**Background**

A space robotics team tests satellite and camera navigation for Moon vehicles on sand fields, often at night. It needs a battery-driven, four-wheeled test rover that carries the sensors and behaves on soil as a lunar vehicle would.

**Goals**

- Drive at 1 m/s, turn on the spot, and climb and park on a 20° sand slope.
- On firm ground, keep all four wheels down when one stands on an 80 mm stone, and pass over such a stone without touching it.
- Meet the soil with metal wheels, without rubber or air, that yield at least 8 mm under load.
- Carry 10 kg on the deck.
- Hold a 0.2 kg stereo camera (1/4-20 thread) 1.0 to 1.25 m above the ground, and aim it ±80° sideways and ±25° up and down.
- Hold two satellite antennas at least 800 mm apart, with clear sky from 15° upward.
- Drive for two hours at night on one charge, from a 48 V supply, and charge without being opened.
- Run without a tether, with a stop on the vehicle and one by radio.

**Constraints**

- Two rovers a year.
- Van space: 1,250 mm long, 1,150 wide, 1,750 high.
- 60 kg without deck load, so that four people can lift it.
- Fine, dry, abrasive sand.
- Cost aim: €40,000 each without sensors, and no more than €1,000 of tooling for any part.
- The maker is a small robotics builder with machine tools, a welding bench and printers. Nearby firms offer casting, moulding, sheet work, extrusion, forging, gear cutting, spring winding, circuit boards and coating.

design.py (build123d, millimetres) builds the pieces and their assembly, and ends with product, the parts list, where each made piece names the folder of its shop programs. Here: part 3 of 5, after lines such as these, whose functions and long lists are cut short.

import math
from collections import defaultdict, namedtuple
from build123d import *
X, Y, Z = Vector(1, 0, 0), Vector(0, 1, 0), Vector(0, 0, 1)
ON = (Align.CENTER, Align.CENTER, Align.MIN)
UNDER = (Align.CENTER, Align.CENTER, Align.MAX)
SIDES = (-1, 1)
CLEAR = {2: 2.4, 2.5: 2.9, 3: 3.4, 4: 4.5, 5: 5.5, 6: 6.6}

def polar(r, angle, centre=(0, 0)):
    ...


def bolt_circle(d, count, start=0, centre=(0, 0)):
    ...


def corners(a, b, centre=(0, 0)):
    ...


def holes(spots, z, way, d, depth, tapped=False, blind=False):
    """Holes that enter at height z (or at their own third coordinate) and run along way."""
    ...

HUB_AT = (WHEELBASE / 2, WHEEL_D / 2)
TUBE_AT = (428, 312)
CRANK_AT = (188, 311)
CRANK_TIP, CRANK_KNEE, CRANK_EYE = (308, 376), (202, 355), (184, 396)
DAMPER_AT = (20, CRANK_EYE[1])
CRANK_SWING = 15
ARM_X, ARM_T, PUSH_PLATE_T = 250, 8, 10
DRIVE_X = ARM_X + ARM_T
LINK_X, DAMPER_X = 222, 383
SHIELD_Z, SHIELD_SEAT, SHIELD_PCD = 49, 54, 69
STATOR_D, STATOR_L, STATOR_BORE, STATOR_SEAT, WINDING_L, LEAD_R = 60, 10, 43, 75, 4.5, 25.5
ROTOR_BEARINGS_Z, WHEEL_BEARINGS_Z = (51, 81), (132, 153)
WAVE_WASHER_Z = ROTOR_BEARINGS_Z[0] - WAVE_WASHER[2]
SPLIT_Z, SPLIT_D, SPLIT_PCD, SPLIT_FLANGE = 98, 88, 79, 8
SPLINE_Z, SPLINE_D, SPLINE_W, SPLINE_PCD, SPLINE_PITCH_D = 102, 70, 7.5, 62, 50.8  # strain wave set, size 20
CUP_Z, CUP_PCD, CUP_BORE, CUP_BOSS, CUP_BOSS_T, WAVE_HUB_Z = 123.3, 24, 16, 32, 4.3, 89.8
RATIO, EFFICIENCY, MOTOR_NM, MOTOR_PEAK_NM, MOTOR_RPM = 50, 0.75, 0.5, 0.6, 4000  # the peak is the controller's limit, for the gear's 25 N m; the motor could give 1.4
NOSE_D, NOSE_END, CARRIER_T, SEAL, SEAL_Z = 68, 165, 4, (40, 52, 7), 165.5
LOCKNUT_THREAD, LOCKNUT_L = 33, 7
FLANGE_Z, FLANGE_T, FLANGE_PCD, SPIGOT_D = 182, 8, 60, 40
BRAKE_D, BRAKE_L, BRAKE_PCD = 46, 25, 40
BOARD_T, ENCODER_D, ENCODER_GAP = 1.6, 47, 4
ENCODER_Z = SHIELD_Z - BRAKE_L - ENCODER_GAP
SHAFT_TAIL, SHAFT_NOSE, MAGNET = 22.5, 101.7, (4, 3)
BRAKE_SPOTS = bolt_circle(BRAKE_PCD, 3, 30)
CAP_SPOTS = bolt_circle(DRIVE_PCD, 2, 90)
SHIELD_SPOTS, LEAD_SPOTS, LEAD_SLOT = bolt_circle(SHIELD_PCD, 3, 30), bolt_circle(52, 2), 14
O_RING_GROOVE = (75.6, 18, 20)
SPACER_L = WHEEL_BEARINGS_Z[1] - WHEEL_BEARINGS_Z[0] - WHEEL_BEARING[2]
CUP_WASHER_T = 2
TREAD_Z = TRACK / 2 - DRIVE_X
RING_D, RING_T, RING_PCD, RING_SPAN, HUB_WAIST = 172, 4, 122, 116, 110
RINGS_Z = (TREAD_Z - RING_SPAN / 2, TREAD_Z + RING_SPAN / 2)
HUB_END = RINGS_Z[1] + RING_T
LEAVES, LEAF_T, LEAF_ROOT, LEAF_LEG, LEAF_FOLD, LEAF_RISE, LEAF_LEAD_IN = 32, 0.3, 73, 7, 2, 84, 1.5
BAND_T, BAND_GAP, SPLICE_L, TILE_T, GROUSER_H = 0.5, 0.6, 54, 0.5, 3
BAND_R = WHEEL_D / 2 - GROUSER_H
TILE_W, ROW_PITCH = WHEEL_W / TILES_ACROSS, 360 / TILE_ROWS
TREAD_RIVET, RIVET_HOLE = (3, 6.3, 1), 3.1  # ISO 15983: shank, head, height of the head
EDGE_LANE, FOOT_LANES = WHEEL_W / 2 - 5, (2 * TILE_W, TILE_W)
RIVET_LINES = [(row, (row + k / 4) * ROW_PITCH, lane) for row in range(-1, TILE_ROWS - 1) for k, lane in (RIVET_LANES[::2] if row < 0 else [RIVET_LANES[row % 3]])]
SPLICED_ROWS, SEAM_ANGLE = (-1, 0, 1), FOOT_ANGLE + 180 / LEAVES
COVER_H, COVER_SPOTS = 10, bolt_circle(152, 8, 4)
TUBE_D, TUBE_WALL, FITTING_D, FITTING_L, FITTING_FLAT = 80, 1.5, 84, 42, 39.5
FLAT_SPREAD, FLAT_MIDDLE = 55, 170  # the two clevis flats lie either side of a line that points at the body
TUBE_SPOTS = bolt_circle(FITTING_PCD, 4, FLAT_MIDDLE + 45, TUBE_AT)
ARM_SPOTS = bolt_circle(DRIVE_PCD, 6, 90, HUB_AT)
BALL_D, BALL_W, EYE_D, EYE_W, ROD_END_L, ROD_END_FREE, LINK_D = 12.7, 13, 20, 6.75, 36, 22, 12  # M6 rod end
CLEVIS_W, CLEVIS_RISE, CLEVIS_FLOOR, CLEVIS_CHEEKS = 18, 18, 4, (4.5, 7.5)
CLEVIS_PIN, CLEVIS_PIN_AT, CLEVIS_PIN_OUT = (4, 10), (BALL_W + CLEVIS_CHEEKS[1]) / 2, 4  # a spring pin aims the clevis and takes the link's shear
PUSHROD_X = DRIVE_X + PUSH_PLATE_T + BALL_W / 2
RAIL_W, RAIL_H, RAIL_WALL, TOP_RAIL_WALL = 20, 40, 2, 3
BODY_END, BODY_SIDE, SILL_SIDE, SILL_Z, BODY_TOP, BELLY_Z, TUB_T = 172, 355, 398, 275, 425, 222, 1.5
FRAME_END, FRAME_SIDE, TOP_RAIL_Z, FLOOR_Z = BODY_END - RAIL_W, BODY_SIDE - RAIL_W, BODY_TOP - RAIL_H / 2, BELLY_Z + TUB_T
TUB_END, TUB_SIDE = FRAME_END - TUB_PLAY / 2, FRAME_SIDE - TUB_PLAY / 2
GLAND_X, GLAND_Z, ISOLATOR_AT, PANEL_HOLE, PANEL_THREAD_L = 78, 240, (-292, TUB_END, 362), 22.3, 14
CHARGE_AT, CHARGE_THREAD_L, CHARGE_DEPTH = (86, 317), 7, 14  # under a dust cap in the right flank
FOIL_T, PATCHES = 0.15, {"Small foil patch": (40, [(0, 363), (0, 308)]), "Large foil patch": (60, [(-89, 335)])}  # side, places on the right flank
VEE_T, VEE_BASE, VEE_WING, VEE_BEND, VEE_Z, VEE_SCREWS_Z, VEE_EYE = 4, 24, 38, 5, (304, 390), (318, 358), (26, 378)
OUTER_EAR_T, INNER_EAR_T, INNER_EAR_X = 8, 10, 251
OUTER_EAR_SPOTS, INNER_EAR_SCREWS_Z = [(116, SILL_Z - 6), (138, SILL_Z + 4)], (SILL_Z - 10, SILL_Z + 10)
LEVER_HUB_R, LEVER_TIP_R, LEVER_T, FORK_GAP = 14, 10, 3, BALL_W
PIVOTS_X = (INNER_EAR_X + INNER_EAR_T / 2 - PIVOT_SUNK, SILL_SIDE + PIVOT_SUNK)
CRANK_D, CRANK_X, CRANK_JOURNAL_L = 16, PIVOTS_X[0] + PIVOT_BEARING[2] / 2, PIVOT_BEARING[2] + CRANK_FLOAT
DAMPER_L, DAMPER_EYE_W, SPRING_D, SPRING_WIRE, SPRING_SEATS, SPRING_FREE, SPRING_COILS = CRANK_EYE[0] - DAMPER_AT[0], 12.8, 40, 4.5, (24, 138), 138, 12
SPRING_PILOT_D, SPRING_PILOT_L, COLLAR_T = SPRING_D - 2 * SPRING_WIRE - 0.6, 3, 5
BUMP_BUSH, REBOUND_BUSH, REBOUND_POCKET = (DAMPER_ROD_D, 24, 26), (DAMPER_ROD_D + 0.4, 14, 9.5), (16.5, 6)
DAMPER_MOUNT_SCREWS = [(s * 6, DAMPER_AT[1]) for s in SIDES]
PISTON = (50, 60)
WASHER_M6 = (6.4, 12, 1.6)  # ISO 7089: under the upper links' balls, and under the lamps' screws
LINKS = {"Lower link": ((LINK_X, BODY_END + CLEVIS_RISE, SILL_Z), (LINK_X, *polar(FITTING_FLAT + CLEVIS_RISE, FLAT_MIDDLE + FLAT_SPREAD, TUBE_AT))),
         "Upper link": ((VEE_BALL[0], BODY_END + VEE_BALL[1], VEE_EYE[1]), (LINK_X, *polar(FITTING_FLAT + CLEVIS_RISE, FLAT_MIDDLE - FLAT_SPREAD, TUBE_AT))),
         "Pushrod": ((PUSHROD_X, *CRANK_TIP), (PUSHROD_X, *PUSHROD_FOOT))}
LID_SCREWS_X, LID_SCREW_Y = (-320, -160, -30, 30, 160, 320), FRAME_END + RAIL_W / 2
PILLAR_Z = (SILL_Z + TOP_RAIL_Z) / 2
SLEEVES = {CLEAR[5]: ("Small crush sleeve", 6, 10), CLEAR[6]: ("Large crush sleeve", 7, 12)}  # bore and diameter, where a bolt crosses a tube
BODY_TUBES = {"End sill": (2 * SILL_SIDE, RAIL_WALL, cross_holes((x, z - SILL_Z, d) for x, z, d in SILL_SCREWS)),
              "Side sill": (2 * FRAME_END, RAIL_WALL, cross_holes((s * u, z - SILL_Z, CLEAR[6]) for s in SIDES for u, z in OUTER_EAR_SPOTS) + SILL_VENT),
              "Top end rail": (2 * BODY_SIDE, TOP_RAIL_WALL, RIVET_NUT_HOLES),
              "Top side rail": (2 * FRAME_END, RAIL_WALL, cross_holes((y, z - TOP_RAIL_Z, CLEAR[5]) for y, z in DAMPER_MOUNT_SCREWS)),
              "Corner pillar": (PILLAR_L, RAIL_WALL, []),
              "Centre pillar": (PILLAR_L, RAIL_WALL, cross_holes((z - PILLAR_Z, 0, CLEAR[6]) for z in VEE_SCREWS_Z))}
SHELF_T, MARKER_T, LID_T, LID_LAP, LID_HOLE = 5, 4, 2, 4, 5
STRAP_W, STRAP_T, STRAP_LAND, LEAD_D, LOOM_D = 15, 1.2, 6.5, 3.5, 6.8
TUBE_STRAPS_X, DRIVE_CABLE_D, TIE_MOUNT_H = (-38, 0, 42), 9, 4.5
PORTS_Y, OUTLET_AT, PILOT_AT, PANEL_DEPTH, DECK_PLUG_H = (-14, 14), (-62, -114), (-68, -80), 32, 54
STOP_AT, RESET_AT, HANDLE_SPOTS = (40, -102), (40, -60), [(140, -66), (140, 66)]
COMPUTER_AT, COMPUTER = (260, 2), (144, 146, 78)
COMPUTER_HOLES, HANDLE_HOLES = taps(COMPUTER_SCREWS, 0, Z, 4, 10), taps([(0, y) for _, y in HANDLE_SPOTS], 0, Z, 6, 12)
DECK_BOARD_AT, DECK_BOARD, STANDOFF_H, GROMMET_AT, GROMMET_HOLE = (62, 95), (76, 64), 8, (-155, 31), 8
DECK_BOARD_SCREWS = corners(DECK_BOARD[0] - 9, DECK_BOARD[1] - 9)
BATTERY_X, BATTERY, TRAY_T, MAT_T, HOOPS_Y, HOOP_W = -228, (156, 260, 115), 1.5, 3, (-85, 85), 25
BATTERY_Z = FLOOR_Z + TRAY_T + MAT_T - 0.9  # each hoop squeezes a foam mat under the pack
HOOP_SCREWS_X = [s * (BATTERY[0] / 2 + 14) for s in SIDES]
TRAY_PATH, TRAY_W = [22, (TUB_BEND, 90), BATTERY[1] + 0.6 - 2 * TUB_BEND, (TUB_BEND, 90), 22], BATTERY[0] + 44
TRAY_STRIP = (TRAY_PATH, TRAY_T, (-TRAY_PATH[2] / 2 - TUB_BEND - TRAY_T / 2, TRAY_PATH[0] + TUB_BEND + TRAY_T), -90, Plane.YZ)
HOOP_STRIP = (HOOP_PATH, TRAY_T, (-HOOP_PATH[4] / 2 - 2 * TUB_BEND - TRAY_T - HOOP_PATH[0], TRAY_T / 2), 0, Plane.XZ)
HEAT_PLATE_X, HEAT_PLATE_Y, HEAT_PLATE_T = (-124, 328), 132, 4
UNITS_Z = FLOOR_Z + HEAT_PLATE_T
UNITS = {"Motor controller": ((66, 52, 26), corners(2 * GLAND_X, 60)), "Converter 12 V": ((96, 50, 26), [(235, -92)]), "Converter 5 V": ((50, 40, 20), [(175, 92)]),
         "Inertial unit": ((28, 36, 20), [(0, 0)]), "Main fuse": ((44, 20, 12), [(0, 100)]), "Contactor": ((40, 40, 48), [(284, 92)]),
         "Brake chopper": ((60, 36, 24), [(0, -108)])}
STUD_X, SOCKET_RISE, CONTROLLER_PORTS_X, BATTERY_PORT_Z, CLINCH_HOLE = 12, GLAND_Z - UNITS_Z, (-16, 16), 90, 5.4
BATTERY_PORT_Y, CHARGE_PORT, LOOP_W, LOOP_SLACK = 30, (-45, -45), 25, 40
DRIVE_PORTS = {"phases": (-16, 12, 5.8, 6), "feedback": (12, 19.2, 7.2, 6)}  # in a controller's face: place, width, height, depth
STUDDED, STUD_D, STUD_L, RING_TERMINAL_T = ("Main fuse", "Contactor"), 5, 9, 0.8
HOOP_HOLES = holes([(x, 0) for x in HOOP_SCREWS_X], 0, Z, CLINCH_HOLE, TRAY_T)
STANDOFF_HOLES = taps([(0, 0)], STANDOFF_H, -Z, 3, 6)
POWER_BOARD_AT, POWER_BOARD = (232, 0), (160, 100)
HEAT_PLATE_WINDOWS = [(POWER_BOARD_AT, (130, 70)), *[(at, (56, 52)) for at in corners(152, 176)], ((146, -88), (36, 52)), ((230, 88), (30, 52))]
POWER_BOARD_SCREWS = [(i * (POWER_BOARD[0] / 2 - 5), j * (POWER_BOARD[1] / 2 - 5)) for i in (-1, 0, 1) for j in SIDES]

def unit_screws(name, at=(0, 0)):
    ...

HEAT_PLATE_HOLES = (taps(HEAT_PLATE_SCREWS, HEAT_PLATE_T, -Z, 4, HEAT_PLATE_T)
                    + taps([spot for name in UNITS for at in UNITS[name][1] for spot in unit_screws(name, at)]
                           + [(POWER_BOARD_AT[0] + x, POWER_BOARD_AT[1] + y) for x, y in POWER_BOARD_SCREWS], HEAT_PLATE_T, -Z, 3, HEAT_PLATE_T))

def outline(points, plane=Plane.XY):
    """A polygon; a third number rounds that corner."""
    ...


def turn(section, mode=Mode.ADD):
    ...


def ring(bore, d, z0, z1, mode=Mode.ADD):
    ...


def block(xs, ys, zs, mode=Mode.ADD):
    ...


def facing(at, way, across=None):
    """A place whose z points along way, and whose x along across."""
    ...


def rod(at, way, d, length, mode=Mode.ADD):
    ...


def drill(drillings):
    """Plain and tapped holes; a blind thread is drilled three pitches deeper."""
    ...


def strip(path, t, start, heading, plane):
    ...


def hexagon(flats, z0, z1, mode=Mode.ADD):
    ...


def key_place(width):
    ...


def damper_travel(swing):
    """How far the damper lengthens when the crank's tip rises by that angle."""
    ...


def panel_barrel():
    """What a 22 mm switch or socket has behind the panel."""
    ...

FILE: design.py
def make_deck_outlet():
    with BuildPart() as outlet:
        turn([*panel_barrel(), (28, 0), (28, 3, 0.5), (17, 3), (17, 14, 0.5), (0, 14)])
    return outlet.part


def make_deck_plug():
    with BuildPart() as plug:
        turn([(0, 14), (17.04, 14), (17.04, 3), (25, 3), (25, 20, 1), (20, 20), (20, 40), (22, 40), (22, DECK_PLUG_H, 4), (0, DECK_PLUG_H)])
    return plug.part


def make_pilot_lamp(bezel, high):
    with BuildPart() as lamp:
        turn([(0, -PANEL_THREAD_L), (16, -PANEL_THREAD_L), (16, 0), (bezel, 0), (bezel, high, 1), (bezel - 6, high), (bezel - 6, high + 2, 1.5), (0, high + 2)])
    return lamp.part


def make_charge_socket():
    with BuildPart() as socket:
        turn([(0, -CHARGE_DEPTH), (18, -CHARGE_DEPTH, 1), (18, -CHARGE_THREAD_L), (22, -CHARGE_THREAD_L), (22, 0), (38, 0), (38, 3, 0.5), (28, 3), (28, 12, 0.5), (20, 12), (20, 3), (0, 3)])
    return socket.part


def make_dust_cap():
    with BuildPart() as cap:
        turn([(0, 12), (28, 12), (28, 3), (36, 3), (36, 15, 2), (0, 15)])
    return cap.part


def make_stud_cap():
    """Pushed over a terminal's nut; the lug leaves by its slot."""
    with BuildPart() as cap:
        turn([(9, 0), (13, 0), (13, STUD_L + 1.5, 2), (0, STUD_L + 1.5), (0, STUD_L), (9, STUD_L, 1)])
        block((0, 13), (-3.6, 3.6), (0, 7), Mode.SUBTRACT)
    return cap.part


def make_tie_mount():
    with BuildPart() as mount:
        Box(19, 19, 1.2, align=ON)
        Box(9, 6, TIE_MOUNT_H, align=ON)
        block((-2.5, 2.5), (-3, 3), (1.2, TIE_MOUNT_H - 1.2), Mode.SUBTRACT)
    return mount.part


def make_stop_button():
    with BuildPart() as button:
        turn([*panel_barrel(), (25, 0), (25, 16, 1), (0, 16)])
    return button.part


def make_stop_mushroom():
    with BuildPart() as head:
        turn([(0, 16), (22, 16), (22, 23), (34, 24), (34, 34, 3), (0, 35)])
    return head.part


def make_reset_button():
    with BuildPart() as button:
        turn([*panel_barrel(), (28, 0), (28, 6, 1), (23, 6), (23, 10, 1), (0, 10)])
    return button.part


def make_lid_handle():
    reach = HANDLE_SPOTS[1][1]
    with BuildPart() as handle:
        extrude(outline([(-reach - 12, 0), (10 - reach, 0), (16 - reach, 30, 8), (reach - 16, 30, 8), (reach - 10, 0), (reach + 12, 0), (reach, 45, 16), (-reach, 45, 16)], Plane.YZ), 12, both=True)
        drill(HANDLE_HOLES)
    return handle.part

def make_computer():
    wide, long, high = COMPUTER
    with BuildPart() as case:
        block((2 - wide / 2, wide / 2 - 2), (12 - long / 2, long / 2 - 12), (0, high - 2))
        chamfer(case.edges().filter_by(Axis.Y), 6)
        for s in SIDES:
            block((s * (wide / 2 - 16), s * (wide / 2 - 15)), (-long, long), (high - 3, high), Mode.SUBTRACT)
            for z in range(12, high - 12, 6):
                block((s * (wide / 2 - 5), s * wide), (-long, long), (z, z + 3), Mode.SUBTRACT)
        drill(COMPUTER_HOLES)
    return case.part


def make_computer_end(ports):
    wide, long, high = COMPUTER
    with BuildPart() as end:
        block((-wide / 2, wide / 2), (-long / 2, 12 - long / 2), (0, high))
        chamfer(end.edges().filter_by(Axis.Y), 5)
        drill(holes([(x, -long / 2, z) for x, z in corners(wide - 18, high - 18, (0, high / 2))], 0, Y, 7, 3))
        for x, w, h in ports:
            block((x - w / 2, x + w / 2), (-long, 10 - long / 2), (high / 2 - h / 2, high / 2 + h / 2), Mode.SUBTRACT)
        if not ports:
            for d, proud in ((22, 2), (16, 3.5)):  # power button
                rod((0, -long / 2, high / 2), -Y, d, proud)
    return end.part


def make_grommet():
    with BuildPart() as grommet:
        turn([(4, -2), (12, -2, 1), (12, 0), (GROMMET_HOLE, 0), (GROMMET_HOLE, LID_T), (12, LID_T), (12, LID_T + 2, 1), (4, LID_T + 2)])
    return grommet.part


def make_standoff():
    with BuildPart() as standoff:
        hexagon(5.5, 0, STANDOFF_H)
        Cylinder(1.5, HEAT_PLATE_T - 0.5, align=UNDER)
        drill(STANDOFF_HOLES)
    return standoff.part


def circuit_board(size, screws):
    with BuildPart() as board:
        with BuildSketch():
            Rectangle(*size)
            with Locations(*screws):
                Circle(1.6, mode=Mode.SUBTRACT)
        extrude(amount=BOARD_T)
    return board.part


def make_power_board():
    return circuit_board(POWER_BOARD, POWER_BOARD_SCREWS)


def make_deck_board():
    return circuit_board(DECK_BOARD, DECK_BOARD_SCREWS)


def make_heat_plate():
    with BuildPart() as plate:
        extrude(heat_plate_flat(), HEAT_PLATE_T, dir=Z)
        drill(HEAT_PLATE_HOLES)
    return plate.part


def heat_plate_flat():
    x0, x1 = HEAT_PLATE_X
    with BuildSketch() as flat:
        add(outline([(x0, -HEAT_PLATE_Y, 5), (x1, -HEAT_PLATE_Y, 5), (x1, HEAT_PLATE_Y, 5), (x0, HEAT_PLATE_Y, 5)]))
        for at, size in HEAT_PLATE_WINDOWS:
            with Locations(at):
                RectangleRounded(*size, 8, mode=Mode.SUBTRACT)
    return flat.sketch


def make_unit(name, studs=False, sockets=()):
    """A flanged case, with flying leads, two M5 studs on top or sockets in its -y face."""
    long, wide, high = UNITS[name][0]
    with BuildPart() as case:
        Box(long, wide, high, align=ON)
        fillet(case.edges().filter_by(Axis.Z), 3)
        Box(long + 20, min(wide, 30) - 8, 3, align=ON)
        drill(holes(unit_screws(name), 0, Z, CLEAR[3], 3))
        if studs:
            for s in SIDES:
                rod((s * STUD_X, 0, high), Z, STUD_D, STUD_L)
        for x, *socket in sockets:
            with Locations(facing((x, -wide / 2, SOCKET_RISE), Y, X)):
                Box(*socket, align=ON, mode=Mode.SUBTRACT)
        if name == "Motor controller":
            for x in CONTROLLER_PORTS_X:
                block((x - 6.4, x + 6.4), (-3, 3), (high - 6, high), Mode.SUBTRACT)
    return case.part


def make_battery():
    with BuildPart() as pack:
        Box(*BATTERY, align=ON)
        fillet(pack.edges(), 4)
        with Locations(facing((BATTERY[0] / 2, BATTERY_PORT_Y, BATTERY_PORT_Z), X, Y)):
            Box(21, 10, 10, align=UNDER, mode=Mode.SUBTRACT)  # XT90 socket
            with GridLocations(11, 0, 2, 1):
                Cylinder(3, 10, align=UNDER)  # its shrouded contacts
        with Locations((*CHARGE_PORT, BATTERY[2])):
            Box(10, 10, 9, align=UNDER, mode=Mode.SUBTRACT)  # Mini-Fit socket
    return pack.part


def make_lifting_loop():
    """Endless webbing, stuck under the pack between the hoops, with room for a hand on top."""
    with BuildPart() as loop:
        for t, mode in ((STRAP_T, Mode.ADD), (0, Mode.SUBTRACT)):
            half = [(BATTERY[0] / 2 + t, -t, 4 + t), (BATTERY[0] / 2 + t, BATTERY[2] + t, 4 + t), (40 + t / 2, BATTERY[2] + LOOP_SLACK + t, 20 + t)]
            extrude(outline(half + [(-x, z, r) for x, z, r in reversed(half)], Plane.XZ), LOOP_W / 2, both=True, mode=mode)
    return loop.part


def make_battery_mat():
    with BuildPart() as mat:
        Box(BATTERY[0] - 10, HOOP_W, MAT_T, align=ON)
    return mat.part


def make_battery_tray():
    with BuildPart() as tray:
        extrude(strip(*TRAY_STRIP), TRAY_W / 2, both=True)
        drill(holes([(x, y) for x in HOOP_SCREWS_X for y in HOOPS_Y], 0, Z, CLEAR[4], TRAY_T))
    return tray.part


def make_battery_hoop():
    with BuildPart() as hoop:
        extrude(strip(*HOOP_STRIP), HOOP_W / 2, both=True)
        drill(HOOP_HOLES)
    return hoop.part


def make_clinch_nut():
    with BuildPart() as nut:
        turn([(4, -0.9), (CLINCH_HOLE, -0.9), (CLINCH_HOLE, 0), (7.9, 0), (7.9, 2), (4, 2)])
    return nut.part


def make_insert():
    with BuildPart() as insert:
        ring(4, 5, -6, 0)
    return insert.part


# ==== Where each copy sits, what it moves with, and the order of assembly

PLACES, BODIES = defaultdict(list), {"chassis": []}
JOINS, JOINTS, LOOPS, STOPS, CUSHIONS, COUPLES, SPRINGS, DRIVES, ROLLING, HARNESSES, WOUND = ([] for _ in range(11))
ENDS = {"front": Location(), "rear": Rot(0, 0, 180)}


def numbers(vector):
    return [round(v, 4) + 0.0 for v in vector]


def join(how, host, *copies):
    JOINS.extend([copy, host, how] for copy in copies)


class Bench:
    """A sub-assembly: its frame in the rover, the body that it moves with, and its steps."""

    def __init__(self, name, frame=Location(), body="chassis", steps=None):
        self.name, self.frame, self.body, self.steps = name, frame, body, [] if steps is None else steps

    def within(self, frame=Location(), body=None):
        return Bench(self.name, self.frame * frame, body or self.body, self.steps)

    def aside(self, name, body=None):
        return Bench(name, self.frame, body or self.body)

    def point(self, at):
        return numbers((self.frame * Pos(*at)).position)

    def way(self, way):
        return numbers(((self.frame * Pos(*way)).position - self.frame.position).normalized())

    def place(self, piece, at=Location(), body=None):
        PLACES[piece].append(self.frame * at)
        copy = f"{piece}-{len(PLACES[piece])}"
        BODIES.setdefault(body or self.body, []).append(copy)
        return copy

    def step(self, copies, way, travel):
        self.steps.append({"put": list(copies), "from": self.way(way), "travel": travel} if self.steps else {"put": list(copies)})

    def fit_all(self, piece, places, way=Z, travel=60, body=None):
        copies = [self.place(piece, at, body) for at in places]
        self.step(copies, way, travel)
        return copies

    def fit(self, piece, at=Location(), way=Z, travel=60, body=None):
        return self.fit_all(piece, [at], way, travel, body)[0]

    def screws(self, piece, spots, z=0, way=Z, body=None):
        """Screws or nuts that bear at these spots and come from that way."""
        length = float(piece.rpartition("x")[2]) if "screw M" in piece else 12
        return self.fit_all(piece, [facing((*spot, z)[:3], way) for spot in spots], way, length + 2, body)

    def take(self, other, way=Z, travel=100):
        self.steps.append({"group": other.name, "steps": other.steps})
        self.step(["@" + other.name], way, travel)

    def by_way_of(self, *moves):
        """The last step goes by these straight moves, given from its place outward."""
        self.steps[-1] = {"put": self.steps[-1]["put"], "path": [numbers(Vector(self.way(m)) * m.length) for m in moves]}

    def bearing(self, name, at, inner_body, way, travel=60):
        rings = self.place(name + " inner ring", at, inner_body), self.place(name + " outer ring", at)
        self.step(rings, way, travel)
        return rings

    def joint(self, name, kind, on, moves, at, axis, **more):
        JOINTS.append({"name": name, "type": kind, "on": on, "moves": moves, "at": self.point(at), "axis": self.way(axis), **more})


def corner_name(end, s):
    return f"{end} {'left' if (s > 0) == (end == 'front') else 'right'}"


def at_front(x, u, z):
    return Vector(x, -u, z)


def flank(x):
    """The place of a plate that is drawn in side view."""
    return facing((x, 0, 0), -X, -Y)


def drive_frame(s):
    return facing(at_front(s * DRIVE_X, *HUB_AT), X * s, Z)


def build_drive(axle, corner, s):
    wheel, rotor = corner + " wheel", corner + " rotor"
    drive = Bench(corner + " drive", axle.frame * drive_frame(s), axle.body)
    housing = drive.fit("Motor housing")
    stator = drive.fit("Stator", way=-Z, travel=80)
    spindle = drive.aside(corner + " spindle", rotor)
    shaft, magnets = spindle.fit("Rotor shaft"), spindle.fit("Rotor", way=-Z)
    join("glue", shaft, magnets, spindle.fit("Encoder magnet", Pos(0, 0, SHAFT_TAIL), -Z))
    rear, front = (spindle.within(body=axle.body).bearing("Small bearing", Pos(0, 0, z), rotor, Z * k) for k, z in zip(SIDES, ROTOR_BEARINGS_Z))
    drive.take(spindle, -Z)
    back = drive.aside(corner + " shield")
    back.fit("End shield")
    back.fit("Wave washer", Pos(0, 0, WAVE_WASHER_Z))
    drive.take(back, -Z)
    drive.screws("Cap screw M4x12", SHIELD_SPOTS, SHIELD_Z, -Z)
    drive.fit("Brake key", key_place(2), X, 8, rotor)
    brake = drive.place("Brake body")
    drive.step([brake, drive.place("Brake disc", body=rotor)], -Z, 60)
    drive.fit_all("Board spacer", [Pos(*spot, ENCODER_Z) for spot in BRAKE_SPOTS], -Z)
    board = drive.fit("Encoder board", facing((0, 0, ENCODER_Z), -Z, X), -Z)
    last = drive.screws("Cap screw M3x35", BRAKE_SPOTS, ENCODER_Z - BOARD_T, -Z)[0]
    drive.fit("Reducer key", key_place(3), X, 8, rotor)
    wave = drive.fit("Wave generator", body=rotor)
    drive.fit("Shaft end washer", Pos(0, 0, SPLINE_Z), body=rotor)
    drive.screws("Cap screw M3x8", [(0, 0)], SPLINE_Z + 1, body=rotor)
    join("glue", housing, stator, front[1])
    join("press", shaft, front[0], rear[0])

    nose = drive.aside(corner + " output")
    case = nose.fit("Bearing housing")
    first = nose.bearing("Wheel bearing", Pos(0, 0, WHEEL_BEARINGS_Z[0]), wheel, Z)
    nose.fit("Outer spacer", Pos(0, 0, WHEEL_BEARINGS_Z[1] - SPACER_L))
    nose.fit("Inner spacer", Pos(0, 0, WHEEL_BEARINGS_Z[1] - SPACER_L), body=wheel)
    second = nose.bearing("Wheel bearing", Pos(0, 0, WHEEL_BEARINGS_Z[1]), wheel, Z)
    join("press", nose.fit("Seal carrier"), nose.fit("Lip seal", Pos(0, 0, SEAL_Z)))
    nose.screws("Cap screw M3x10", bolt_circle(SPLINE_PCD, 6), NOSE_END + CARRIER_T)
    output = nose.fit("Output shaft", travel=80, body=wheel)
    nose.fit("Bearing locknut", Pos(0, 0, WHEEL_BEARINGS_Z[0] - LOCKNUT_L), -Z, body=wheel)
    nose.fit("Friction shim", Pos(0, 0, CUP_Z), -Z, body=wheel)
    cup = nose.fit("Flexspline", way=-Z, body=wheel)
    nose.fit("Cup washer", Pos(0, 0, CUP_Z - CUP_BOSS_T - CUP_WASHER_T), -Z, body=wheel)
    nose.screws("Cap screw M3x12", bolt_circle(CUP_PCD, 8), CUP_Z - CUP_BOSS_T - CUP_WASHER_T, -Z, wheel)
    nose.fit("Circular spline", way=-Z)
    nose.screws("Cap screw M3x16", bolt_circle(SPLINE_PCD, 12), SPLINE_Z - SPLINE_W, -Z)
    join("press", output, first[0], second[0])
    join("press", case, first[1], second[1])
    drive.take(nose)  # greased; flange sealant closes this joint and the seal carrier's
    drive.screws("Cap screw M4x16", bolt_circle(SPLIT_PCD, 6, 15), SPLIT_Z + SPLIT_FLANGE)
    drive.steps.append({"put": [drive.place("Felt seal")], "in_place": "wound"})

    cap = drive.aside(corner + " cap")
    cap.fit("Drive cap")
    cap.fit("Cap O-ring", Pos(0, 0, sum(O_RING_GROOVE[1:]) / 2))
    socket = cap.fit("Drive socket", way=-Z)
    cap.fit("Socket nut")
    drive.take(cap, -Z)
    drive.screws("Cap screw M4x20", CAP_SPOTS, 4.5, -Z)
    wire_drive(drive, corner, stator, brake, board, socket, last)

    drive.joint(wheel, "hinge", axle.body, wheel, (0, 0, TREAD_Z), Z * drive.way(Z)[0])
    drive.joint(rotor, "hinge", axle.body, rotor, (0, 0, STATOR_SEAT), Z * drive.way(Z)[0])
    COUPLES.append({"follows": rotor, "drive": wheel, "ratio": -RATIO, "between": [wave, cup], "unit": True})
    DRIVES.append({"joint": wheel, "by": [stator, magnets], "rated": MOTOR_NM * RATIO * EFFICIENCY, "peak": MOTOR_PEAK_NM * RATIO * EFFICIENCY,
                   "speed": 6 * MOTOR_RPM / RATIO, "brake": True})
    axle.take(drive, X * s)
    axle.screws("Cap screw M5x35", [at_front(s * ARM_X, *spot) for spot in ARM_SPOTS], way=-X * s)
    return socket


def build_wheel(rover, corner, s):
    seat = rover.within(drive_frame(s), corner + " wheel")
    wheel = seat.aside(corner + " wheel")
    wheel.fit("Wheel hub")
    wheel.fit("Spring ring", Pos(0, 0, RINGS_Z[0] - RING_T), -Z)
    wheel.screws("Button screw M4x12", bolt_circle(RING_PCD, 6), RINGS_Z[0] - RING_T, -Z)
    wheel.fit("Keyhole ring", Pos(0, 0, RINGS_Z[1]))
    wheel.screws("Button screw M4x12", bolt_circle(RING_PCD, 6), HUB_END)
    leaves = wheel.fit_all("Wheel leaf", [Pos(0, 0, TREAD_Z) * Rot(0, 0, k * 360 / LEAVES) for k in range(LEAVES)], travel=130)
    hand = Z * seat.way(Z)[0]
    tread, rows = wheel.within(facing((0, 0, TREAD_Z), hand, polar(1, SEAM_ANGLE))), {}
    band = tread.fit("Tread band", way=hand, travel=140)
    splice = tread.fit("Band splice", way=X, travel=10)
    for row, angle, lane in RIVET_LINES:
        under, out, slant = BAND_R + BAND_T * (row in SPLICED_ROWS), Vector(*polar(1, row * ROW_PITCH)), math.radians(ROW_PITCH / 4)
        if row not in rows:
            rows[row] = tread.fit("Tile row", facing(out * under, out, Z), out, 5)
        head = polar((under + TILE_T) / math.cos(slant) + TREAD_RIVET[1] / 2 * math.tan(slant), angle)
        leaf = leaves[round(0.5 + hand.Z * angle * LEAVES / 360) % LEAVES]
        for rivet in tread.screws("Tread rivet", [(*head, k * lane) for k in SIDES], way=Vector(*polar(1, angle))):
            JOINS.extend([rivet, sheet, "stake"] for sheet in [band, rows[row]] + [splice] * (row in SPLICED_ROWS) + [leaf] * (lane in FOOT_LANES))
    seat.take(wheel, travel=140)
    seat.screws("Cap screw M6x14", bolt_circle(FLANGE_PCD, 6), HUB_END)
    seat.fit("Hub cover")
    seat.screws("Cap screw M3x12", COVER_SPOTS, HUB_END + COVER_H - 2)
    ROLLING.append([seat.body, *rows.values()])


def build_body(rover):
    """Frame, tub and shelves are TIG welded. The tub's own seams are welded all along; it is stitched into the frame, whose inside corners and sleeves
    are dressed flush, and seam sealer closes the gap at its rim and round the bolts."""
    def tubes(piece, places, way):
        fitted = rover.fit_all(piece, places, way, 220)
        for tube, place in zip(fitted, places):
            for sleeve, _, d in SLEEVES.values():
                if seats := [facing(h.at, h.way) for h in BODY_TUBES[piece][2] if round(h.d) == d and h.way.Y > 0]:
                    join("weld", tube, *rover.within(place).fit_all(sleeve, seats, Y, RAIL_W + 5))
        return fitted
    sills = tubes("End sill", [end * Pos(0, -LID_SCREW_Y, SILL_Z) for end in ENDS.values()], Z)
    side_sills = tubes("Side sill", [Location((s * (SILL_SIDE - RAIL_W / 2), 0, SILL_Z), (0, 0, 90 * s)) for s in SIDES], Z)
    pillars = [tubes("Corner pillar", [end * Location((s * FRAME_SIDE, -LID_SCREW_Y, PILLAR_Z), (0, -90, 0)) for s in SIDES], Z)
               + tubes("Centre pillar", [end * Location((0, -LID_SCREW_Y, PILLAR_Z), (0, -90, 0))], Z) for end in ENDS.values()]
    rails = tubes("Top end rail", [end * Pos(0, -LID_SCREW_Y, TOP_RAIL_Z) for end in ENDS.values()], Z)
    side_rails = tubes("Top side rail", [Location((s * (BODY_SIDE - RAIL_W / 2), 0, TOP_RAIL_Z), (0, 0, 90)) for s in SIDES], Z)
    box = rover.aside("tub")
    tub = box.fit("Tub")
    panels = [box.fit(piece, flank(s * (TUB_SIDE - TUB_T / 2)), X * s) for s, piece in zip(SIDES, ("Socket panel", "Side panel"))]
    rover.take(box, Z, 220)

    def shims(tube, sheet, spots, out, way):
        for shim in rover.fit_all("Tub shim", [facing(spot, out, Z) for spot in spots], way):
            join("weld", shim, tube, sheet)
    for s, sill, posts, rail in zip(SIDES, sills, pillars, rails):
        join("weld", sill, *side_sills, *posts)
        join("weld", rail, *side_rails, *posts)
        shims(sill, tub, [(k * 160, s * TUB_END, SILL_Z) for k in SIDES], Y * s, -Z)
        shims(rail, tub, [(k * 240, s * TUB_END, TOP_RAIL_Z) for k in (-1, 0, 1)], Y * s, Z)
    for s, panel, rail in zip(SIDES, panels, side_rails):
        join("weld", panel, tub)
        shims(rail, panel, [(s * TUB_SIDE, k * 90, TOP_RAIL_Z) for k in SIDES], X * s, Z)
        join("weld", rail, rover.fit("Deck shelf", Rot(0, 0, 90 - 90 * s) * Pos(0, 0, BODY_TOP)))
    for s, rail in zip(SIDES, rails):
        join("crimp", rail, *rover.screws("Rivet nut", [(x, s * LID_SCREW_Y) for x in LID_SCREWS_X], BODY_TOP))
        rover.fit("Damper mount", Location((s * BODY_SIDE, 0, DAMPER_AT[1]), (0, 0, -90 * s)), X * s)
        rover.screws("Cap screw M5x30", [(s * FRAME_SIDE, *spot) for spot in DAMPER_MOUNT_SCREWS], way=-X * s)
        rover.by_way_of(-X * s * 50)
    rover.fit("Isolator", facing(ISOLATOR_AT, Y, Z), Y, 30)
    rover.screws("Panel nut", [Vector(ISOLATOR_AT) - Y * TUB_T], way=-Y)
    inlet = rover.within(facing(at_front(-TUB_SIDE, *CHARGE_AT), -X, Z))
    inlet.step([inlet.place("Charge socket"), inlet.place("Dust cap")], Z, 30)
    inlet.fit("Panel nut", facing((0, 0, -TUB_T), -Z), -Z, 20)
    for piece, (_, spots) in PATCHES.items():
        join("glue", panels[0], *rover.screws(piece, [at_front(-TUB_SIDE, *spot) for spot in spots], way=-X))


def build_crank(rover, corner, s):
    crank, out = rover.aside(corner + " crank", corner + " crank"), X * s
    hand = "Left" if s > 0 else "Right"
    shaft = crank.fit("Crank shaft", facing(at_front(s * CRANK_X, *CRANK_AT), out, Z))
    for lever, x, k in (("Long lever", PUSHROD_X, -1), ("Short lever", DAMPER_X, 1)):
        first, second = (flank(s * (x + side * (FORK_GAP + LEVER_T) / 2)) for side in (-k, k))
        spacer = facing(at_front(s * (x - FORK_GAP / 2), *CRANK_AT), out)
        join("weld", shaft, *[crank.fit(piece, at, out * k) for piece, at in ((lever, first), ("Fork spacer", spacer), (lever, second))])

    def bearing_plate(which, x, seat, way):
        plate = rover.aside(f"{corner} {which} ear")
        host = plate.fit(f"{hand} {which} ear", flank(s * x))
        inner, outer = plate.bearing("Pivot bearing", facing(at_front(s * seat, *CRANK_AT), way), crank.body, way)
        join("press", host, outer)
        if which == "inner":
            join("glue", shaft, inner)  # retaining compound
        return plate
    rover.take(bearing_plate("inner", INNER_EAR_X, PIVOTS_X[0], out), -Y)
    rover.screws("Cap screw M5x30", [at_front(s * INNER_EAR_X, FRAME_END, z) for z in INNER_EAR_SCREWS_Z], way=Y)
    rover.by_way_of(Y * 50)
    rover.take(crank, out, 170)
    rover.take(bearing_plate("outer", SILL_SIDE + OUTER_EAR_T / 2, PIVOTS_X[1], -out), out)
    rover.screws("Button screw M6x35", [at_front(s * (SILL_SIDE + OUTER_EAR_T), *spot) for spot in OUTER_EAR_SPOTS], way=out)
    rover.screws("Lock nut M6", [at_front(s * (SILL_SIDE - RAIL_W), *spot) for spot in OUTER_EAR_SPOTS], way=-out)
    # The wheel's load works against the spring, which balances the sprung mass at 0; each end of the range is 40 mm at the wheel.
    rover.joint(crank.body, "hinge", "chassis", crank.body, at_front(s * DAMPER_X, *CRANK_AT), -X, range=[-CRANK_SWING, CRANK_SWING], holds_by="load")

    anchor, eye = at_front(s * DAMPER_X, *DAMPER_AT), at_front(s * DAMPER_X, *CRANK_EYE)
    strut = Bench(corner + " damper", rover.frame * facing(anchor, -Y, X), corner + " damper")
    plunger = corner + " damper rod"
    barrel, piston = strut.place("Damper body"), strut.place("Damper rod", body=plunger)
    bump = strut.place("Stop bush", Pos(0, 0, SPRING_SEATS[1] - SPRING_PILOT_L - BUMP_BUSH[2]), plunger)
    rebound = strut.place("Rebound bush", Pos(0, 0, PISTON[1] + damper_travel(-CRANK_SWING) + REBOUND_POCKET[1] - REBOUND_BUSH[2]))
    strut.step([barrel, piston, strut.place("Spring retainer", body=plunger), bump, rebound], Z, 0)
    spring = strut.fit("Suspension spring", Pos(0, 0, SPRING_SEATS[0]), -Z, 160)
    strut.fit("Preload collar", way=-Z)
    rover.take(strut)
    rover.by_way_of(-Z * 45, Y * 20, out * 60)
    rover.screws("Button screw M6x30", [anchor + out * (DAMPER_EYE_W / 2 + 5)], way=out)
    rover.screws("Cap screw M6x30", [eye + out * (DAMPER_EYE_W / 2 + 0.1 + LEVER_T)], way=out, body=crank.body)
    rover.screws("Lock nut M6", [eye - out * (DAMPER_EYE_W / 2 + 0.1 + LEVER_T)], way=-out, body=crank.body)
    rover.joint(strut.body + " eye", "hinge", "chassis", strut.body, anchor, X)
    rover.joint(strut.body + " stroke", "slide", strut.body, plunger, anchor, -Y, range=[damper_travel(CRANK_SWING), damper_travel(-CRANK_SWING)])
    LOOPS.append({"between": [plunger, crank.body], "at": rover.point(eye), "axis": rover.way(X)})
    STOPS.extend({"joint": crank.body, "at": k * CRANK_SWING, "between": [piston, barrel]} for k in SIDES)
    CUSHIONS.extend([[bump, barrel], [rebound, piston]])
    SPRINGS.append({"copy": spring, "from": [strut.body, strut.point((0, 0, SPRING_SEATS[0]))], "to": [plunger, strut.point((0, 0, SPRING_SEATS[1]))]})


def link_ends(kind, s):
    return [at_front(s * x, u, z) for x, u, z in LINKS[kind]]


def axle_clevis(kind, s):
    """The way that a clevis faces on the tube fitting, and the way that its bolt comes from."""
    near, far = link_ends(kind, s)
    normal = (far - at_front(far.X, *TUBE_AT)).normalized()
    bolt = normal.cross(far - near).normalized()
    return normal, bolt * (-1 if bolt.X * s > 0 else 1)


def fit_clevis(bench, ball, normal, bolt, screw):
    clevis = bench.within(facing(ball - normal * CLEVIS_RISE, normal, normal.cross(bolt))).aside(f"clevis {len(PLACES['Link clevis']) + 1}")
    join("press", clevis.fit("Link clevis"), clevis.fit("Spring pin", Pos(0, CLEVIS_PIN_AT, -CLEVIS_PIN_OUT), -Z, 15))
    bench.take(clevis, normal, 60)
    bench.screws(screw, [ball - normal * (CLEVIS_RISE - CLEVIS_FLOOR)], way=normal)


def build_link(rover, kind, corner, s, bodies, bolts):
    """A bar between two rod ends; each ball is clamped to the body that its bolt sits in."""
    link = rover.aside(f"{corner} {kind.lower()}", f"{corner} {kind.lower()}")
    ends = link_ends(kind, s)
    along = (ends[1] - ends[0]).normalized()
    link.fit(kind, facing(ends[0] + along * ROD_END_FREE, along))
    for at, way, body, bolt in zip(ends, (along, -along), bodies, bolts):
        link.screws("Jam nut M6", [at + way * ROD_END_FREE], way=-way)
        link.step([link.place("Rod end", facing(at, way, bolt.cross(way))), link.place("Rod end ball", facing(at, bolt), body)], -way, 30)
    # The rod ends tilt 13 degrees, but the cranks' stops end their travel, so they have no range here
    rover.joint(link.body, "ball", bodies[0], link.body, ends[0], bolts[0])
    if kind == "Lower link" and s < 0:
        rover.joint(bodies[1], "ball", link.body, bodies[1], ends[1], bolts[1])
    else:
        LOOPS.append({"between": [link.body, bodies[1]], "type": "ball", "at": rover.point(ends[1]), "axis": rover.way(bolts[1])})
    return link


def build_axle(rover, end):
    axle = rover.aside(end + " axle", end + " axle")
    tube = axle.fit("Cross tube", facing(at_front(0, *TUBE_AT), X))
    for s in SIDES:
        join("weld", tube, axle.fit("Tube fitting", facing(at_front(s * ARM_X, *TUBE_AT), X * s, at_front(0, *polar(1, FLAT_MIDDLE))), X * s))
    sockets = {}
    for s in SIDES:
        corner, out = corner_name(end, s), X * s
        axle.fit("Drop arm", flank(s * (ARM_X + ARM_T / 2)), out)
        axle.fit("Pushrod plate", flank(s * (DRIVE_X + PUSH_PLATE_T / 2)), out)
        axle.screws("Cap screw M6x30", [at_front(s * (DRIVE_X + PUSH_PLATE_T), *spot) for spot in TUBE_SPOTS], way=out)
        sockets[s] = build_drive(axle, corner, s)
        for kind in ("Lower link", "Upper link"):
            fit_clevis(axle, link_ends(kind, s)[1], *axle_clevis(kind, s), "Button screw M6x16")
        build_crank(rover, corner, s)
        fit_clevis(rover, link_ends("Lower link", s)[0], -Y, -out, "Button screw M6x35")
        rover.screws("Lock nut M6", [at_front(s * LINK_X, FRAME_END, SILL_Z)], way=Y)
    rover.fit("Link bracket", Location((0, -BODY_END, 0), (0, 0, 180)), -Y)
    rover.screws("Button screw M6x35", [at_front(0, BODY_END + VEE_T, z) for z in VEE_SCREWS_Z], way=-Y)
    rover.screws("Lock nut M6", [at_front(0, FRAME_END, z) for z in VEE_SCREWS_Z], way=Y)
    rover.take(axle, -Y, 200)
    for s in SIDES:
        corner, out, cheek = corner_name(end, s), X * s, BALL_W / 2 + CLEVIS_CHEEKS[0]
        wing = Vector(-s, -1, 0).normalized()
        for kind, near_bolt in (("Lower link", -out), ("Upper link", wing)):
            (near, far), far_bolt = link_ends(kind, s), axle_clevis(kind, s)[1]
            if kind == "Upper link":
                rover.fit("Washer M6", facing(near - wing * (BALL_W / 2 + WASHER_M6[2]), wing), wing, 12)
            rover.take(build_link(rover, kind, corner, s, ("chassis", axle.body), (near_bolt, far_bolt)), -Z, 40)
            if kind == "Upper link":
                slide = near_bolt.cross(far_bolt).normalized()
                rover.by_way_of(slide * math.copysign(16, slide.dot(near - far)), Z * 40)
            rover.screws("Cap screw M6x25", [far + far_bolt * cheek], way=far_bolt, body=axle.body)
            screw, head = ("Cap screw M6x25", cheek) if kind == "Lower link" else ("Cap screw M6x30", BALL_W / 2)
            rover.screws(screw, [near + near_bolt * head], way=near_bolt)
        rover.screws("Lock nut M6", [near - wing * (BALL_W / 2 + WASHER_M6[2] + VEE_T)], way=-wing)
        top, foot = link_ends("Pushrod", s)
        rover.take(build_link(rover, "Pushrod", corner, s, (corner + " crank", axle.body), (out, out)), Z, 150)
        rover.screws("Cap screw M6x22", [foot + out * BALL_W / 2], way=out, body=axle.body)
        rover.screws("Cap screw M6x30", [top + out * (BALL_W / 2 + LEVER_T)], way=out, body=corner + " crank")
        rover.screws("Lock nut M6", [top - out * (BALL_W / 2 + LEVER_T)], way=-out, body=corner + " crank")
    for s in SIDES:
        build_wheel(rover, corner_name(end, s), s)
    return tube, sockets


# Rails
#   VBAT    48 V, 23 A, 43 A for 2 s: battery, 30 A main fuse, isolator, power board J1, all in 6 mm2
#   VDRIVE  48 V, 20 A: VBAT through the contactor; a 10 A fuse and an AWG16 lead to each of the four motor controllers and to the brake chopper
#   +12V    8 A: converter; 7.5 A fuse to the console's outlet and on to the deck board, 2 A fuse to the network switch
#   +5V     1 A: converter; 2 A fuse to the inertial unit, positioning receiver and radio modem
#   CHARGE  54.6 V, 4 A: from the socket in the right flank to the pack's own fused charge port, which is dead without a charger; the lids stay shut
#   Plugs of different rails can't mate: XT30 carries VDRIVE, JST VH the deck's 12 V, 3.81 terminals the stop circuit, and JST XH 5 V and CAN
# Loads
#   wheel motor, Hall sensors, encoder, brake: the wheel's own controller, by one hybrid cable. Its phases lie in a screen of their own, inside the twisted
#     signal pairs and the outer screen; both screens end on the SCREEN pin. The encoder's lines are RS-422, and the Hall lines filtered and buffered
#   a motor takes 5 A, and 6 A in bursts, where its controller is set to hold it for the gear's sake; the supply is sized for the motor's own peak,
#     14 A for 2 s, with 10 A drawn by each controller
#   stop button and the modem's fail-safe contact: in series with a relay that the reset button latches. The latch charges VDRIVE through 33 ohm; a second later
#     another relay closes the contactor and gives ENABLE to the controllers. A stop takes both away; if the green lamp stays lit, the contactor has welded
#   the controllers are on CAN, which is terminated on the deck board and in the last of them
#   lamps: a MOSFET on the deck board, switched by the computer; pan and tilt servos: the deck board's serial bus
#   cameras: the computer's USB; access point: the switch's PoE port; antennas and whips: coax to receiver and modem

CAN, HALLS, SENSORS, PHASES = ("CAN_H", "CAN_L"), ("HALL_U", "HALL_V", "HALL_W"), ("SENSE_U", "SENSE_V", "SENSE_W"), ("U", "V", "W")
ENCODER_PINS = {"J1": ("+5V", "GND", *HALLS, "ENC_A", "ENC_AN", "ENC_B", "ENC_BN", "BRAKE", "BRAKE_RET"), "J2": ("+5V", "GND", *SENSORS), "J3": ("BRAKE", "BRAKE_RET")}
POWER_PINS = {"J1": ("VBAT", "GND"), "J2": ("VDRIVE", "VBAT"), **{f"J{k + 2}": ("GND", f"VMOTOR{k}") for k in (1, 2, 3, 4)},
              "J7": ("VCONV", "+12V", "GND", "GND"), "J8": ("VCONV", "+5V", "GND", "GND"), "J9": ("COIL", "GND"), "J10": ("STOP_A", "STOP_B", "STOP_C", "LATCH", "LIVE", "GND"),
              "J11": ("LOGIC5", "GND", *CAN, "STOP_B", "STOP_C", "NET12", "GND"), "J12": ("GND", "DECK12"), "J13": ("GND", *CAN, "ENABLE", "LOGIC5"), "J14": ("GND", *CAN),
              "J15": ("GND", "VCHOPPER")}
DECK_PINS = {"J1": ("GND", "DECK12"), "J2": ("PC12", "LAMPS_ON", "TX", "RX", "GND", "GND", *CAN), "J3": ("GND", *CAN),
             **{ref: ("LAMP12", "LAMP_RET") for ref in ("J4", "J5", "J6")}, "J7": ("GND", "SERVO12", "DATA")}
COLOURS = {"GND": "black", "LAMP_RET": "black", "CAN_H": "yellow", "CAN_L": "green", **dict(zip(HALLS + SENSORS, ("yellow", "green", "blue") * 2)), "ENC_A": "white",
           "ENC_AN": "brown", "ENC_B": "grey", "ENC_BN": "pink", "BRAKE": "orange", "BRAKE_RET": "violet", "SCREEN": "black", "U": "brown", "V": "black", "W": "grey",
           "STOP_A": "orange", "STOP_B": "violet", "STOP_C": "grey", "LATCH": "blue", "COIL": "blue", "ENABLE": "white", "LIVE": "green", "LAMPS_ON": "orange",
           "TX": "white", "RX": "blue", "DATA": "white"}  # supplies are red
MOTOR_AMPS, PACK_AMPS, DECK_AMPS, CHARGE_AMPS, HEAVY_WIRE = 5, 23, 7, 4, "6 mm2 silicone"
BUS_CABLE, FED_BUS_CABLE, TWIN_CABLE = ("3x0.14 twisted flex cable", 3.5), ("4x0.14 twisted flex cable", 3.9), ("2x0.25 flex cable", 3)
HYBRID_CABLE = "15x0.14 screened hybrid robot cable grey: 3 x 1.0 in an inner screen, twisted signal pairs, drain wire"


def harness(name, ends, runs, holds=None, **more):
    HARNESSES.append({"name": name, "ends": ends, "holds": holds or {}, "runs": runs, **more})


def terminal(bench, on, by, at, out, row=None, **more):
    return {"on": on, "by": by, "at": bench.point(at), "out": bench.way(out), **({"row": bench.way(row)} if row else {}), **more}


def header(board, ref, **more):
    return {"board": board, "ref": ref, **more}


def wires(a, b, nets, size, amps, first=1):
    """Pin to pin, from that first pin of a and from pin 1 of b."""
    return [[net, f"{a}.{first + k}", f"{b}.{k + 1}", f"{size} {COLOURS.get(net, 'red')}", amps] for k, net in enumerate(nets)]


def cable(kind, d, a, b, nets=(), amps=0, first=1):
    cores = [[net, str(first + k), str(k + 1), COLOURS.get(net, "red"), amps] for k, net in enumerate(nets)]
    return {"kind": kind, "d": d, "from": a, "to": b, **({"cores": cores} if cores else {"amps": amps})}


def tie(rover, host, at, up, along, bundle):
    mount = rover.fit("Tie mount", facing(at, up, along), up, 40)
    join("glue", host, mount)
    return {"tie": mount, "at": numbers(Vector(at) + up * (TIE_MOUNT_H + bundle / 2)), "along": numbers(along)}


def fork(at, along):
    return {"at": numbers(at), "along": numbers(Vector(along).normalized())}


def wire_drive(drive, corner, stator, brake, board, socket, last):
    def at(r, angle, z):
        return drive.point((*polar(r, angle), z))
    winding = STATOR_SEAT - STATOR_L - WINDING_L

    def inline(angle, s, **more):
        return terminal(drive, brake, "MR30", (*polar(BRAKE_D / 2 + 3, angle), 34), (*polar(s, angle + 90), 0), Z, **more)
    harness(corner + " motor leads", {"plug": inline(262, -1, mates=corner + " socket leads.plug"), "stator": terminal(drive, stator, "lead", (-LEAD_R, 0, winding), -Z, Y, pitch=1.8)},
            [{"via": ["stator", 48, at(26, 180, SHIELD_Z - 3), at(30, 215, 34), "plug"], "cover": "sleeve"}], after=last, wires=wires("plug", "stator", PHASES, "AWG18 PTFE", MOTOR_AMPS))
    harness(corner + " socket leads", {"plug": inline(262, 1), "socket": terminal(drive, socket, "lead", (0, -2.5, -3), Z, X, pitch=2.6)},
            [{"via": ["plug", 92, at(34, 300, 26), at(31, 300, 12), at(18, 285, 9), at(7, 270, 9), "socket"], "cover": "sleeve"}],
            after=last, wires=wires("plug", "socket", PHASES, "AWG18 PTFE", MOTOR_AMPS))
    harness(corner + " signal leads", {"board": header(board, "J1"), "socket": terminal(drive, socket, "lead", (0, 2, -3), Z, X, pitch=0.9)},
            [["board", 85, at(29, 188, 14), at(28, 145, 9), at(20, 110, 8), at(8, 110, 9), "socket"]],
            after=last, wires=wires("board", "socket", ENCODER_PINS["J1"], "AWG28 PTFE", 0.3))
    harness(corner + " Hall leads", {"board": header(board, "J2"), "stator": terminal(drive, stator, "lead", (LEAD_R, 0, winding - 1.2), -Z, Y, pitch=1.1)},
            [{"via": ["stator", 55, at(26, 0, SHIELD_Z - 1), at(30, -25, 24), "board"], "cover": "sleeve"}],
            after=last, cables=[cable("5x0.05 PTFE cable", 2.6, "board", "stator", ENCODER_PINS["J2"], 0.03)])
    harness(corner + " brake leads", {"board": header(board, "J3"), "coil": terminal(drive, brake, "lead", (0, BRAKE_D / 2, 36), Y, X, pitch=1.2)},
            [["coil", 34, at(33, 90, 26), "board"]], after=last, wires=wires("board", "coil", ENCODER_PINS["J3"], "AWG28 silicone", 0.3))

def wire_axle(axle, end, tube, sockets, parts):
    """The two drives' cables cross under the tube; each loops to the gland on the far side."""
    ends, holds, runs, cables, tails, signals = {}, {}, [], [], [], (*ENCODER_PINS["J1"], "SCREEN")
    for k, x in enumerate(TUBE_STRAPS_X):
        WOUND.append(axle.place("Tube strap", facing(at_front(x, *TUBE_AT), X, -Z)))
        join("tie", tube, WOUND[-1])  # buckled
        holds[f"strap {k}"] = {"by": WOUND[-1], "at": axle.point(at_front(x, *TUBE_AT) - Z * (TUBE_D / 2 + DRIVE_CABLE_D - 0.5)), "along": axle.way(X)}
    for s in SIDES:
        plug = axle.fit("Drive plug", drive_frame(s), -X * s, 30)
        join("press", sockets[s], plug)
        mouth = at_front(-s * GLAND_X, UNITS["Motor controller"][1][-1][1] + UNITS["Motor controller"][0][1] / 2, GLAND_Z)
        drive, controller = (f"{corner_name(end, s)} {what}" for what in ("drive", "controller"))
        ends[drive] = terminal(axle.within(drive_frame(s)), sockets[s], "M17 15", (19.5, 0, -16.5), X, drawn=plug)
        unit = parts[("Motor controller", *(v > 0 for v in axle.point(mouth)[:2]))]
        ends[controller] = {"by": "strip", "at": axle.point(mouth - Y * 55), "along": axle.way(Y)}
        for port, by, nets, size, amps in (("phases", "MR30", PHASES, "1 mm2", MOTOR_AMPS), ("feedback", "Micro-Fit 2x6", signals, "0.14 mm2", 0.3)):
            ends[f"{controller} {port}"] = terminal(axle, unit, by, mouth + X * DRIVE_PORTS[port][0], -Y, X, fitted_in_place=True)
            runs.append([controller, 54, f"{controller} {port}"])
            tails += wires(controller, f"{controller} {port}", nets, size, amps, 1 + (PHASES + signals).index(nets[0]))
        loop = [(120, 405, 235), (165, 335, 205), (115, 255, 225)] if (end, s) == ("front", -1) else [(95, 405, 255), (112, 335, 240), (88, 250, 238)]
        runs += [[drive, 265, axle.point(at_front(s * 215, 415, 248)), axle.point(at_front(s * 150, TUBE_AT[0], 264)), f"strap {1 + s}"],
                 [f"strap {1 - s}", 390 if loop[0][0] > 100 else 325, *[axle.point(at_front(-s * x, u, z)) for x, u, z in loop], drive + " gland", 55, controller]]
        holds[drive + " gland"] = {"by": parts["glands"][end, -s], "at": axle.point(at_front(-s * GLAND_X, TUB_END + 15, GLAND_Z)), "along": axle.way(Y)}
        cables.append(cable(HYBRID_CABLE, DRIVE_CABLE_D, controller, drive, PHASES + signals, 0.3))
        for core in cables[-1]["cores"][:3]:
            core[3:] = core[3] + " 1 mm2", MOTOR_AMPS
    harness(end + " axle", ends, runs + [["strap 0", 38, "strap 1", 42, "strap 2"]], holds, cables=cables, wires=tails, after=plug)


def wire_power(rover, parts):
    board, plate = "Power board-1", "Heat plate-1"

    def on_unit(name, x, y, z=None):
        (*_, high), ((x0, y0), *_) = UNITS[name]
        return x0 + x, y0 + y, UNITS_Z + (z or high)

    def lug_way(name, s):
        return -Y if name == "Contactor" else X * s

    def stud(name, s):
        return terminal(rover, parts[name], "ring M5", on_unit(name, s * STUD_X, 0), lug_way(name, s), Z)
    holds = {"near": tie(rover, plate, (-62, 122, UNITS_Z), Z, X, 6.5),
             **{f"wall {k}": tie(rover, "Tub-1", (x, TUB_END - TUB_T, z), -Y, X, 13) for k, (x, z) in enumerate(((-190, 368), (-70, 338), (100, 300)))}}
    sides = {s: tie(rover, plate, (0, s * 72, UNITS_Z), Z, X, 6) for s in SIDES}
    last, neck, pack = sides[1]["tie"], Vector(ISOLATOR_AT) - Y * PANEL_THREAD_L, rover.within(Pos(BATTERY_X, 0, BATTERY_Z))
    harness("Battery", {"pack": terminal(pack, "Battery-1", "XT90", (BATTERY[0] / 2, BATTERY_PORT_Y, BATTERY_PORT_Z), X, Y), "board": header(board, "J1"),
                        "switch in": terminal(rover, "Isolator-1", "ferrule", neck - X * 5, -Y), "switch out": terminal(rover, "Isolator-1", "ferrule", neck + X * 5, -Y),
                        "fuse in": stud("Main fuse", -1), "fuse out": stud("Main fuse", 1)},
            [{"via": ["pack", 170, [-105, 70, 290], [-100, 112, 256], "near", 49, "fuse in"], "cover": "sleeve"}, ["pack", 145, [-112, 80, 330], "wall 1"],
             ["switch in", 165, [-270, 88, 372], "wall 0"], ["switch out", 140, [-262, 100, 360], "wall 0"],
             ["wall 0", 130, "wall 1", 190, [10, 126, 336], "wall 2", 225, [205, 60, 315], "board"], ["fuse out", 215, [55, 100, 265], [20, 118, 310], "wall 1"]], holds, after=last,
            wires=[[net, a, b, f"{HEAVY_WIRE} {COLOURS.get(net, 'red')}", PACK_AMPS]
                   for net, a, b in (("GND", "pack.1", "board.2"), ("VPACK", "pack.2", "fuse in.1"), ("VFUSED", "fuse out.1", "switch in.1"), ("VBAT", "switch out.1", "board.1"))])
    harness("Charge", {"pack": terminal(pack, "Battery-1", "Mini-Fit 2x1", (*CHARGE_PORT, BATTERY[2]), Z, X),
                       "inlet": terminal(rover, "Charge socket-1", "lead", at_front(CHARGE_DEPTH - 3 - TUB_SIDE, *CHARGE_AT) + Z * 9, Z, Y, pitch=3)},
            [{"via": ["inlet", 115, "pack"], "cover": "sleeve"}], after=last, wires=wires("pack", "inlet", ("GND", "CHARGE"), "AWG18 silicone", CHARGE_AMPS))
    harness("Contactor", {"board": header(board, "J2"), "out": stud("Contactor", -1), "in": stud("Contactor", 1)},
            [["board", 160, [240, 12, 305], "out"], ["board", 200, [255, -2, 310], "in"]], after=last,
            wires=wires("board", "out", ["VDRIVE"], HEAVY_WIRE, 4 * MOTOR_AMPS) + wires("board", "in", ["VBAT"], HEAVY_WIRE, 4 * MOTOR_AMPS, 2))
    for name, ref, spot, out, size, amps, length in (("Contactor", "J9", (0, -20, 34), -Y, "AWG22", 0.1, 45), ("Converter 12 V", "J7", (30, 0), Z, "AWG16 silicone", 8, 75),
                                                     ("Converter 5 V", "J8", (14, 0), Z, "AWG20", 1, 115), ("Brake chopper", "J15", (20, 0), Z, "AWG16 silicone", 0.5, 215)):
        harness(name + " leads", {"board": header(board, ref), "unit": terminal(rover, parts[name], "lead", on_unit(name, *spot), out, X, pitch=3.5)},
                [["board", length, "unit"]], after=last, wires=wires("board", "unit", POWER_PINS[ref], size, amps))

    top, ring_order = UNITS_Z + UNITS["Motor controller"][0][2], [UNITS["Motor controller"][1][k] for k in (0, 2, 3, 1)]
    bus = {"board": header(board, "J13"), "inertial": terminal(rover, parts["Inertial unit"], "JST XH 5", on_unit("Inertial unit", 0, -18, SOCKET_RISE), -Y, X)}
    for k, (x, y) in enumerate(ring_order):
        unit, ref, s = parts["Motor controller", x > 0, y > 0], f"J{k + 3}", math.copysign(1, y)
        bus[f"controller {k + 1}"] = terminal(rover, unit, "JST XH 4", (x + CONTROLLER_PORTS_X[0], y, top), Z, X, keyed="any order works")
        harness(f"Controller {k + 1} supply", {"board": header(board, ref, keyed="any order works"), "unit": terminal(rover, unit, "XT30", (x + CONTROLLER_PORTS_X[1], y, top), Z, X, keyed="any order works")},
                [{"via": ["board", 95, "unit"] if x > 0 else ["board", 210, [130, s * 55, 285], [70, s * 72, 260], "tie", 115, [-45, s * 62, 275], "unit"], "cover": "twisted"}],
                {"tie": sides[s]} if x < 0 else {}, after=last, wires=wires("board", "unit", POWER_PINS[ref], "AWG16 silicone", MOTOR_AMPS))
    chain = ["inertial", "controller 1", "controller 4", "controller 3", "controller 2"]
    harness("CAN", bus, [["board", 345, [200, -50, 290], [60, -52, 296], [4, -46, 262], "inertial"], *map(list, zip(chain, (140, 95, 205, 95), chain[1:]))], after=last,
            cables=[cable("5x0.14 twisted flex cable", 4.2, "board", "inertial", POWER_PINS["J13"], 0.2)]
            + [cable(*FED_BUS_CABLE, a, b, POWER_PINS["J13"][:4], 0.05) for a, b in zip(chain, chain[1:])])
    for name in STUDDED:
        for s in SIDES:
            seat = facing(on_unit(name, s * STUD_X, 0, UNITS[name][0][2] + RING_TERMINAL_T), Z, lug_way(name, s))
            join("press", rover.fit("Lock nut M5", seat, Z, 14), rover.fit("Stud cap", seat, Z, 14))
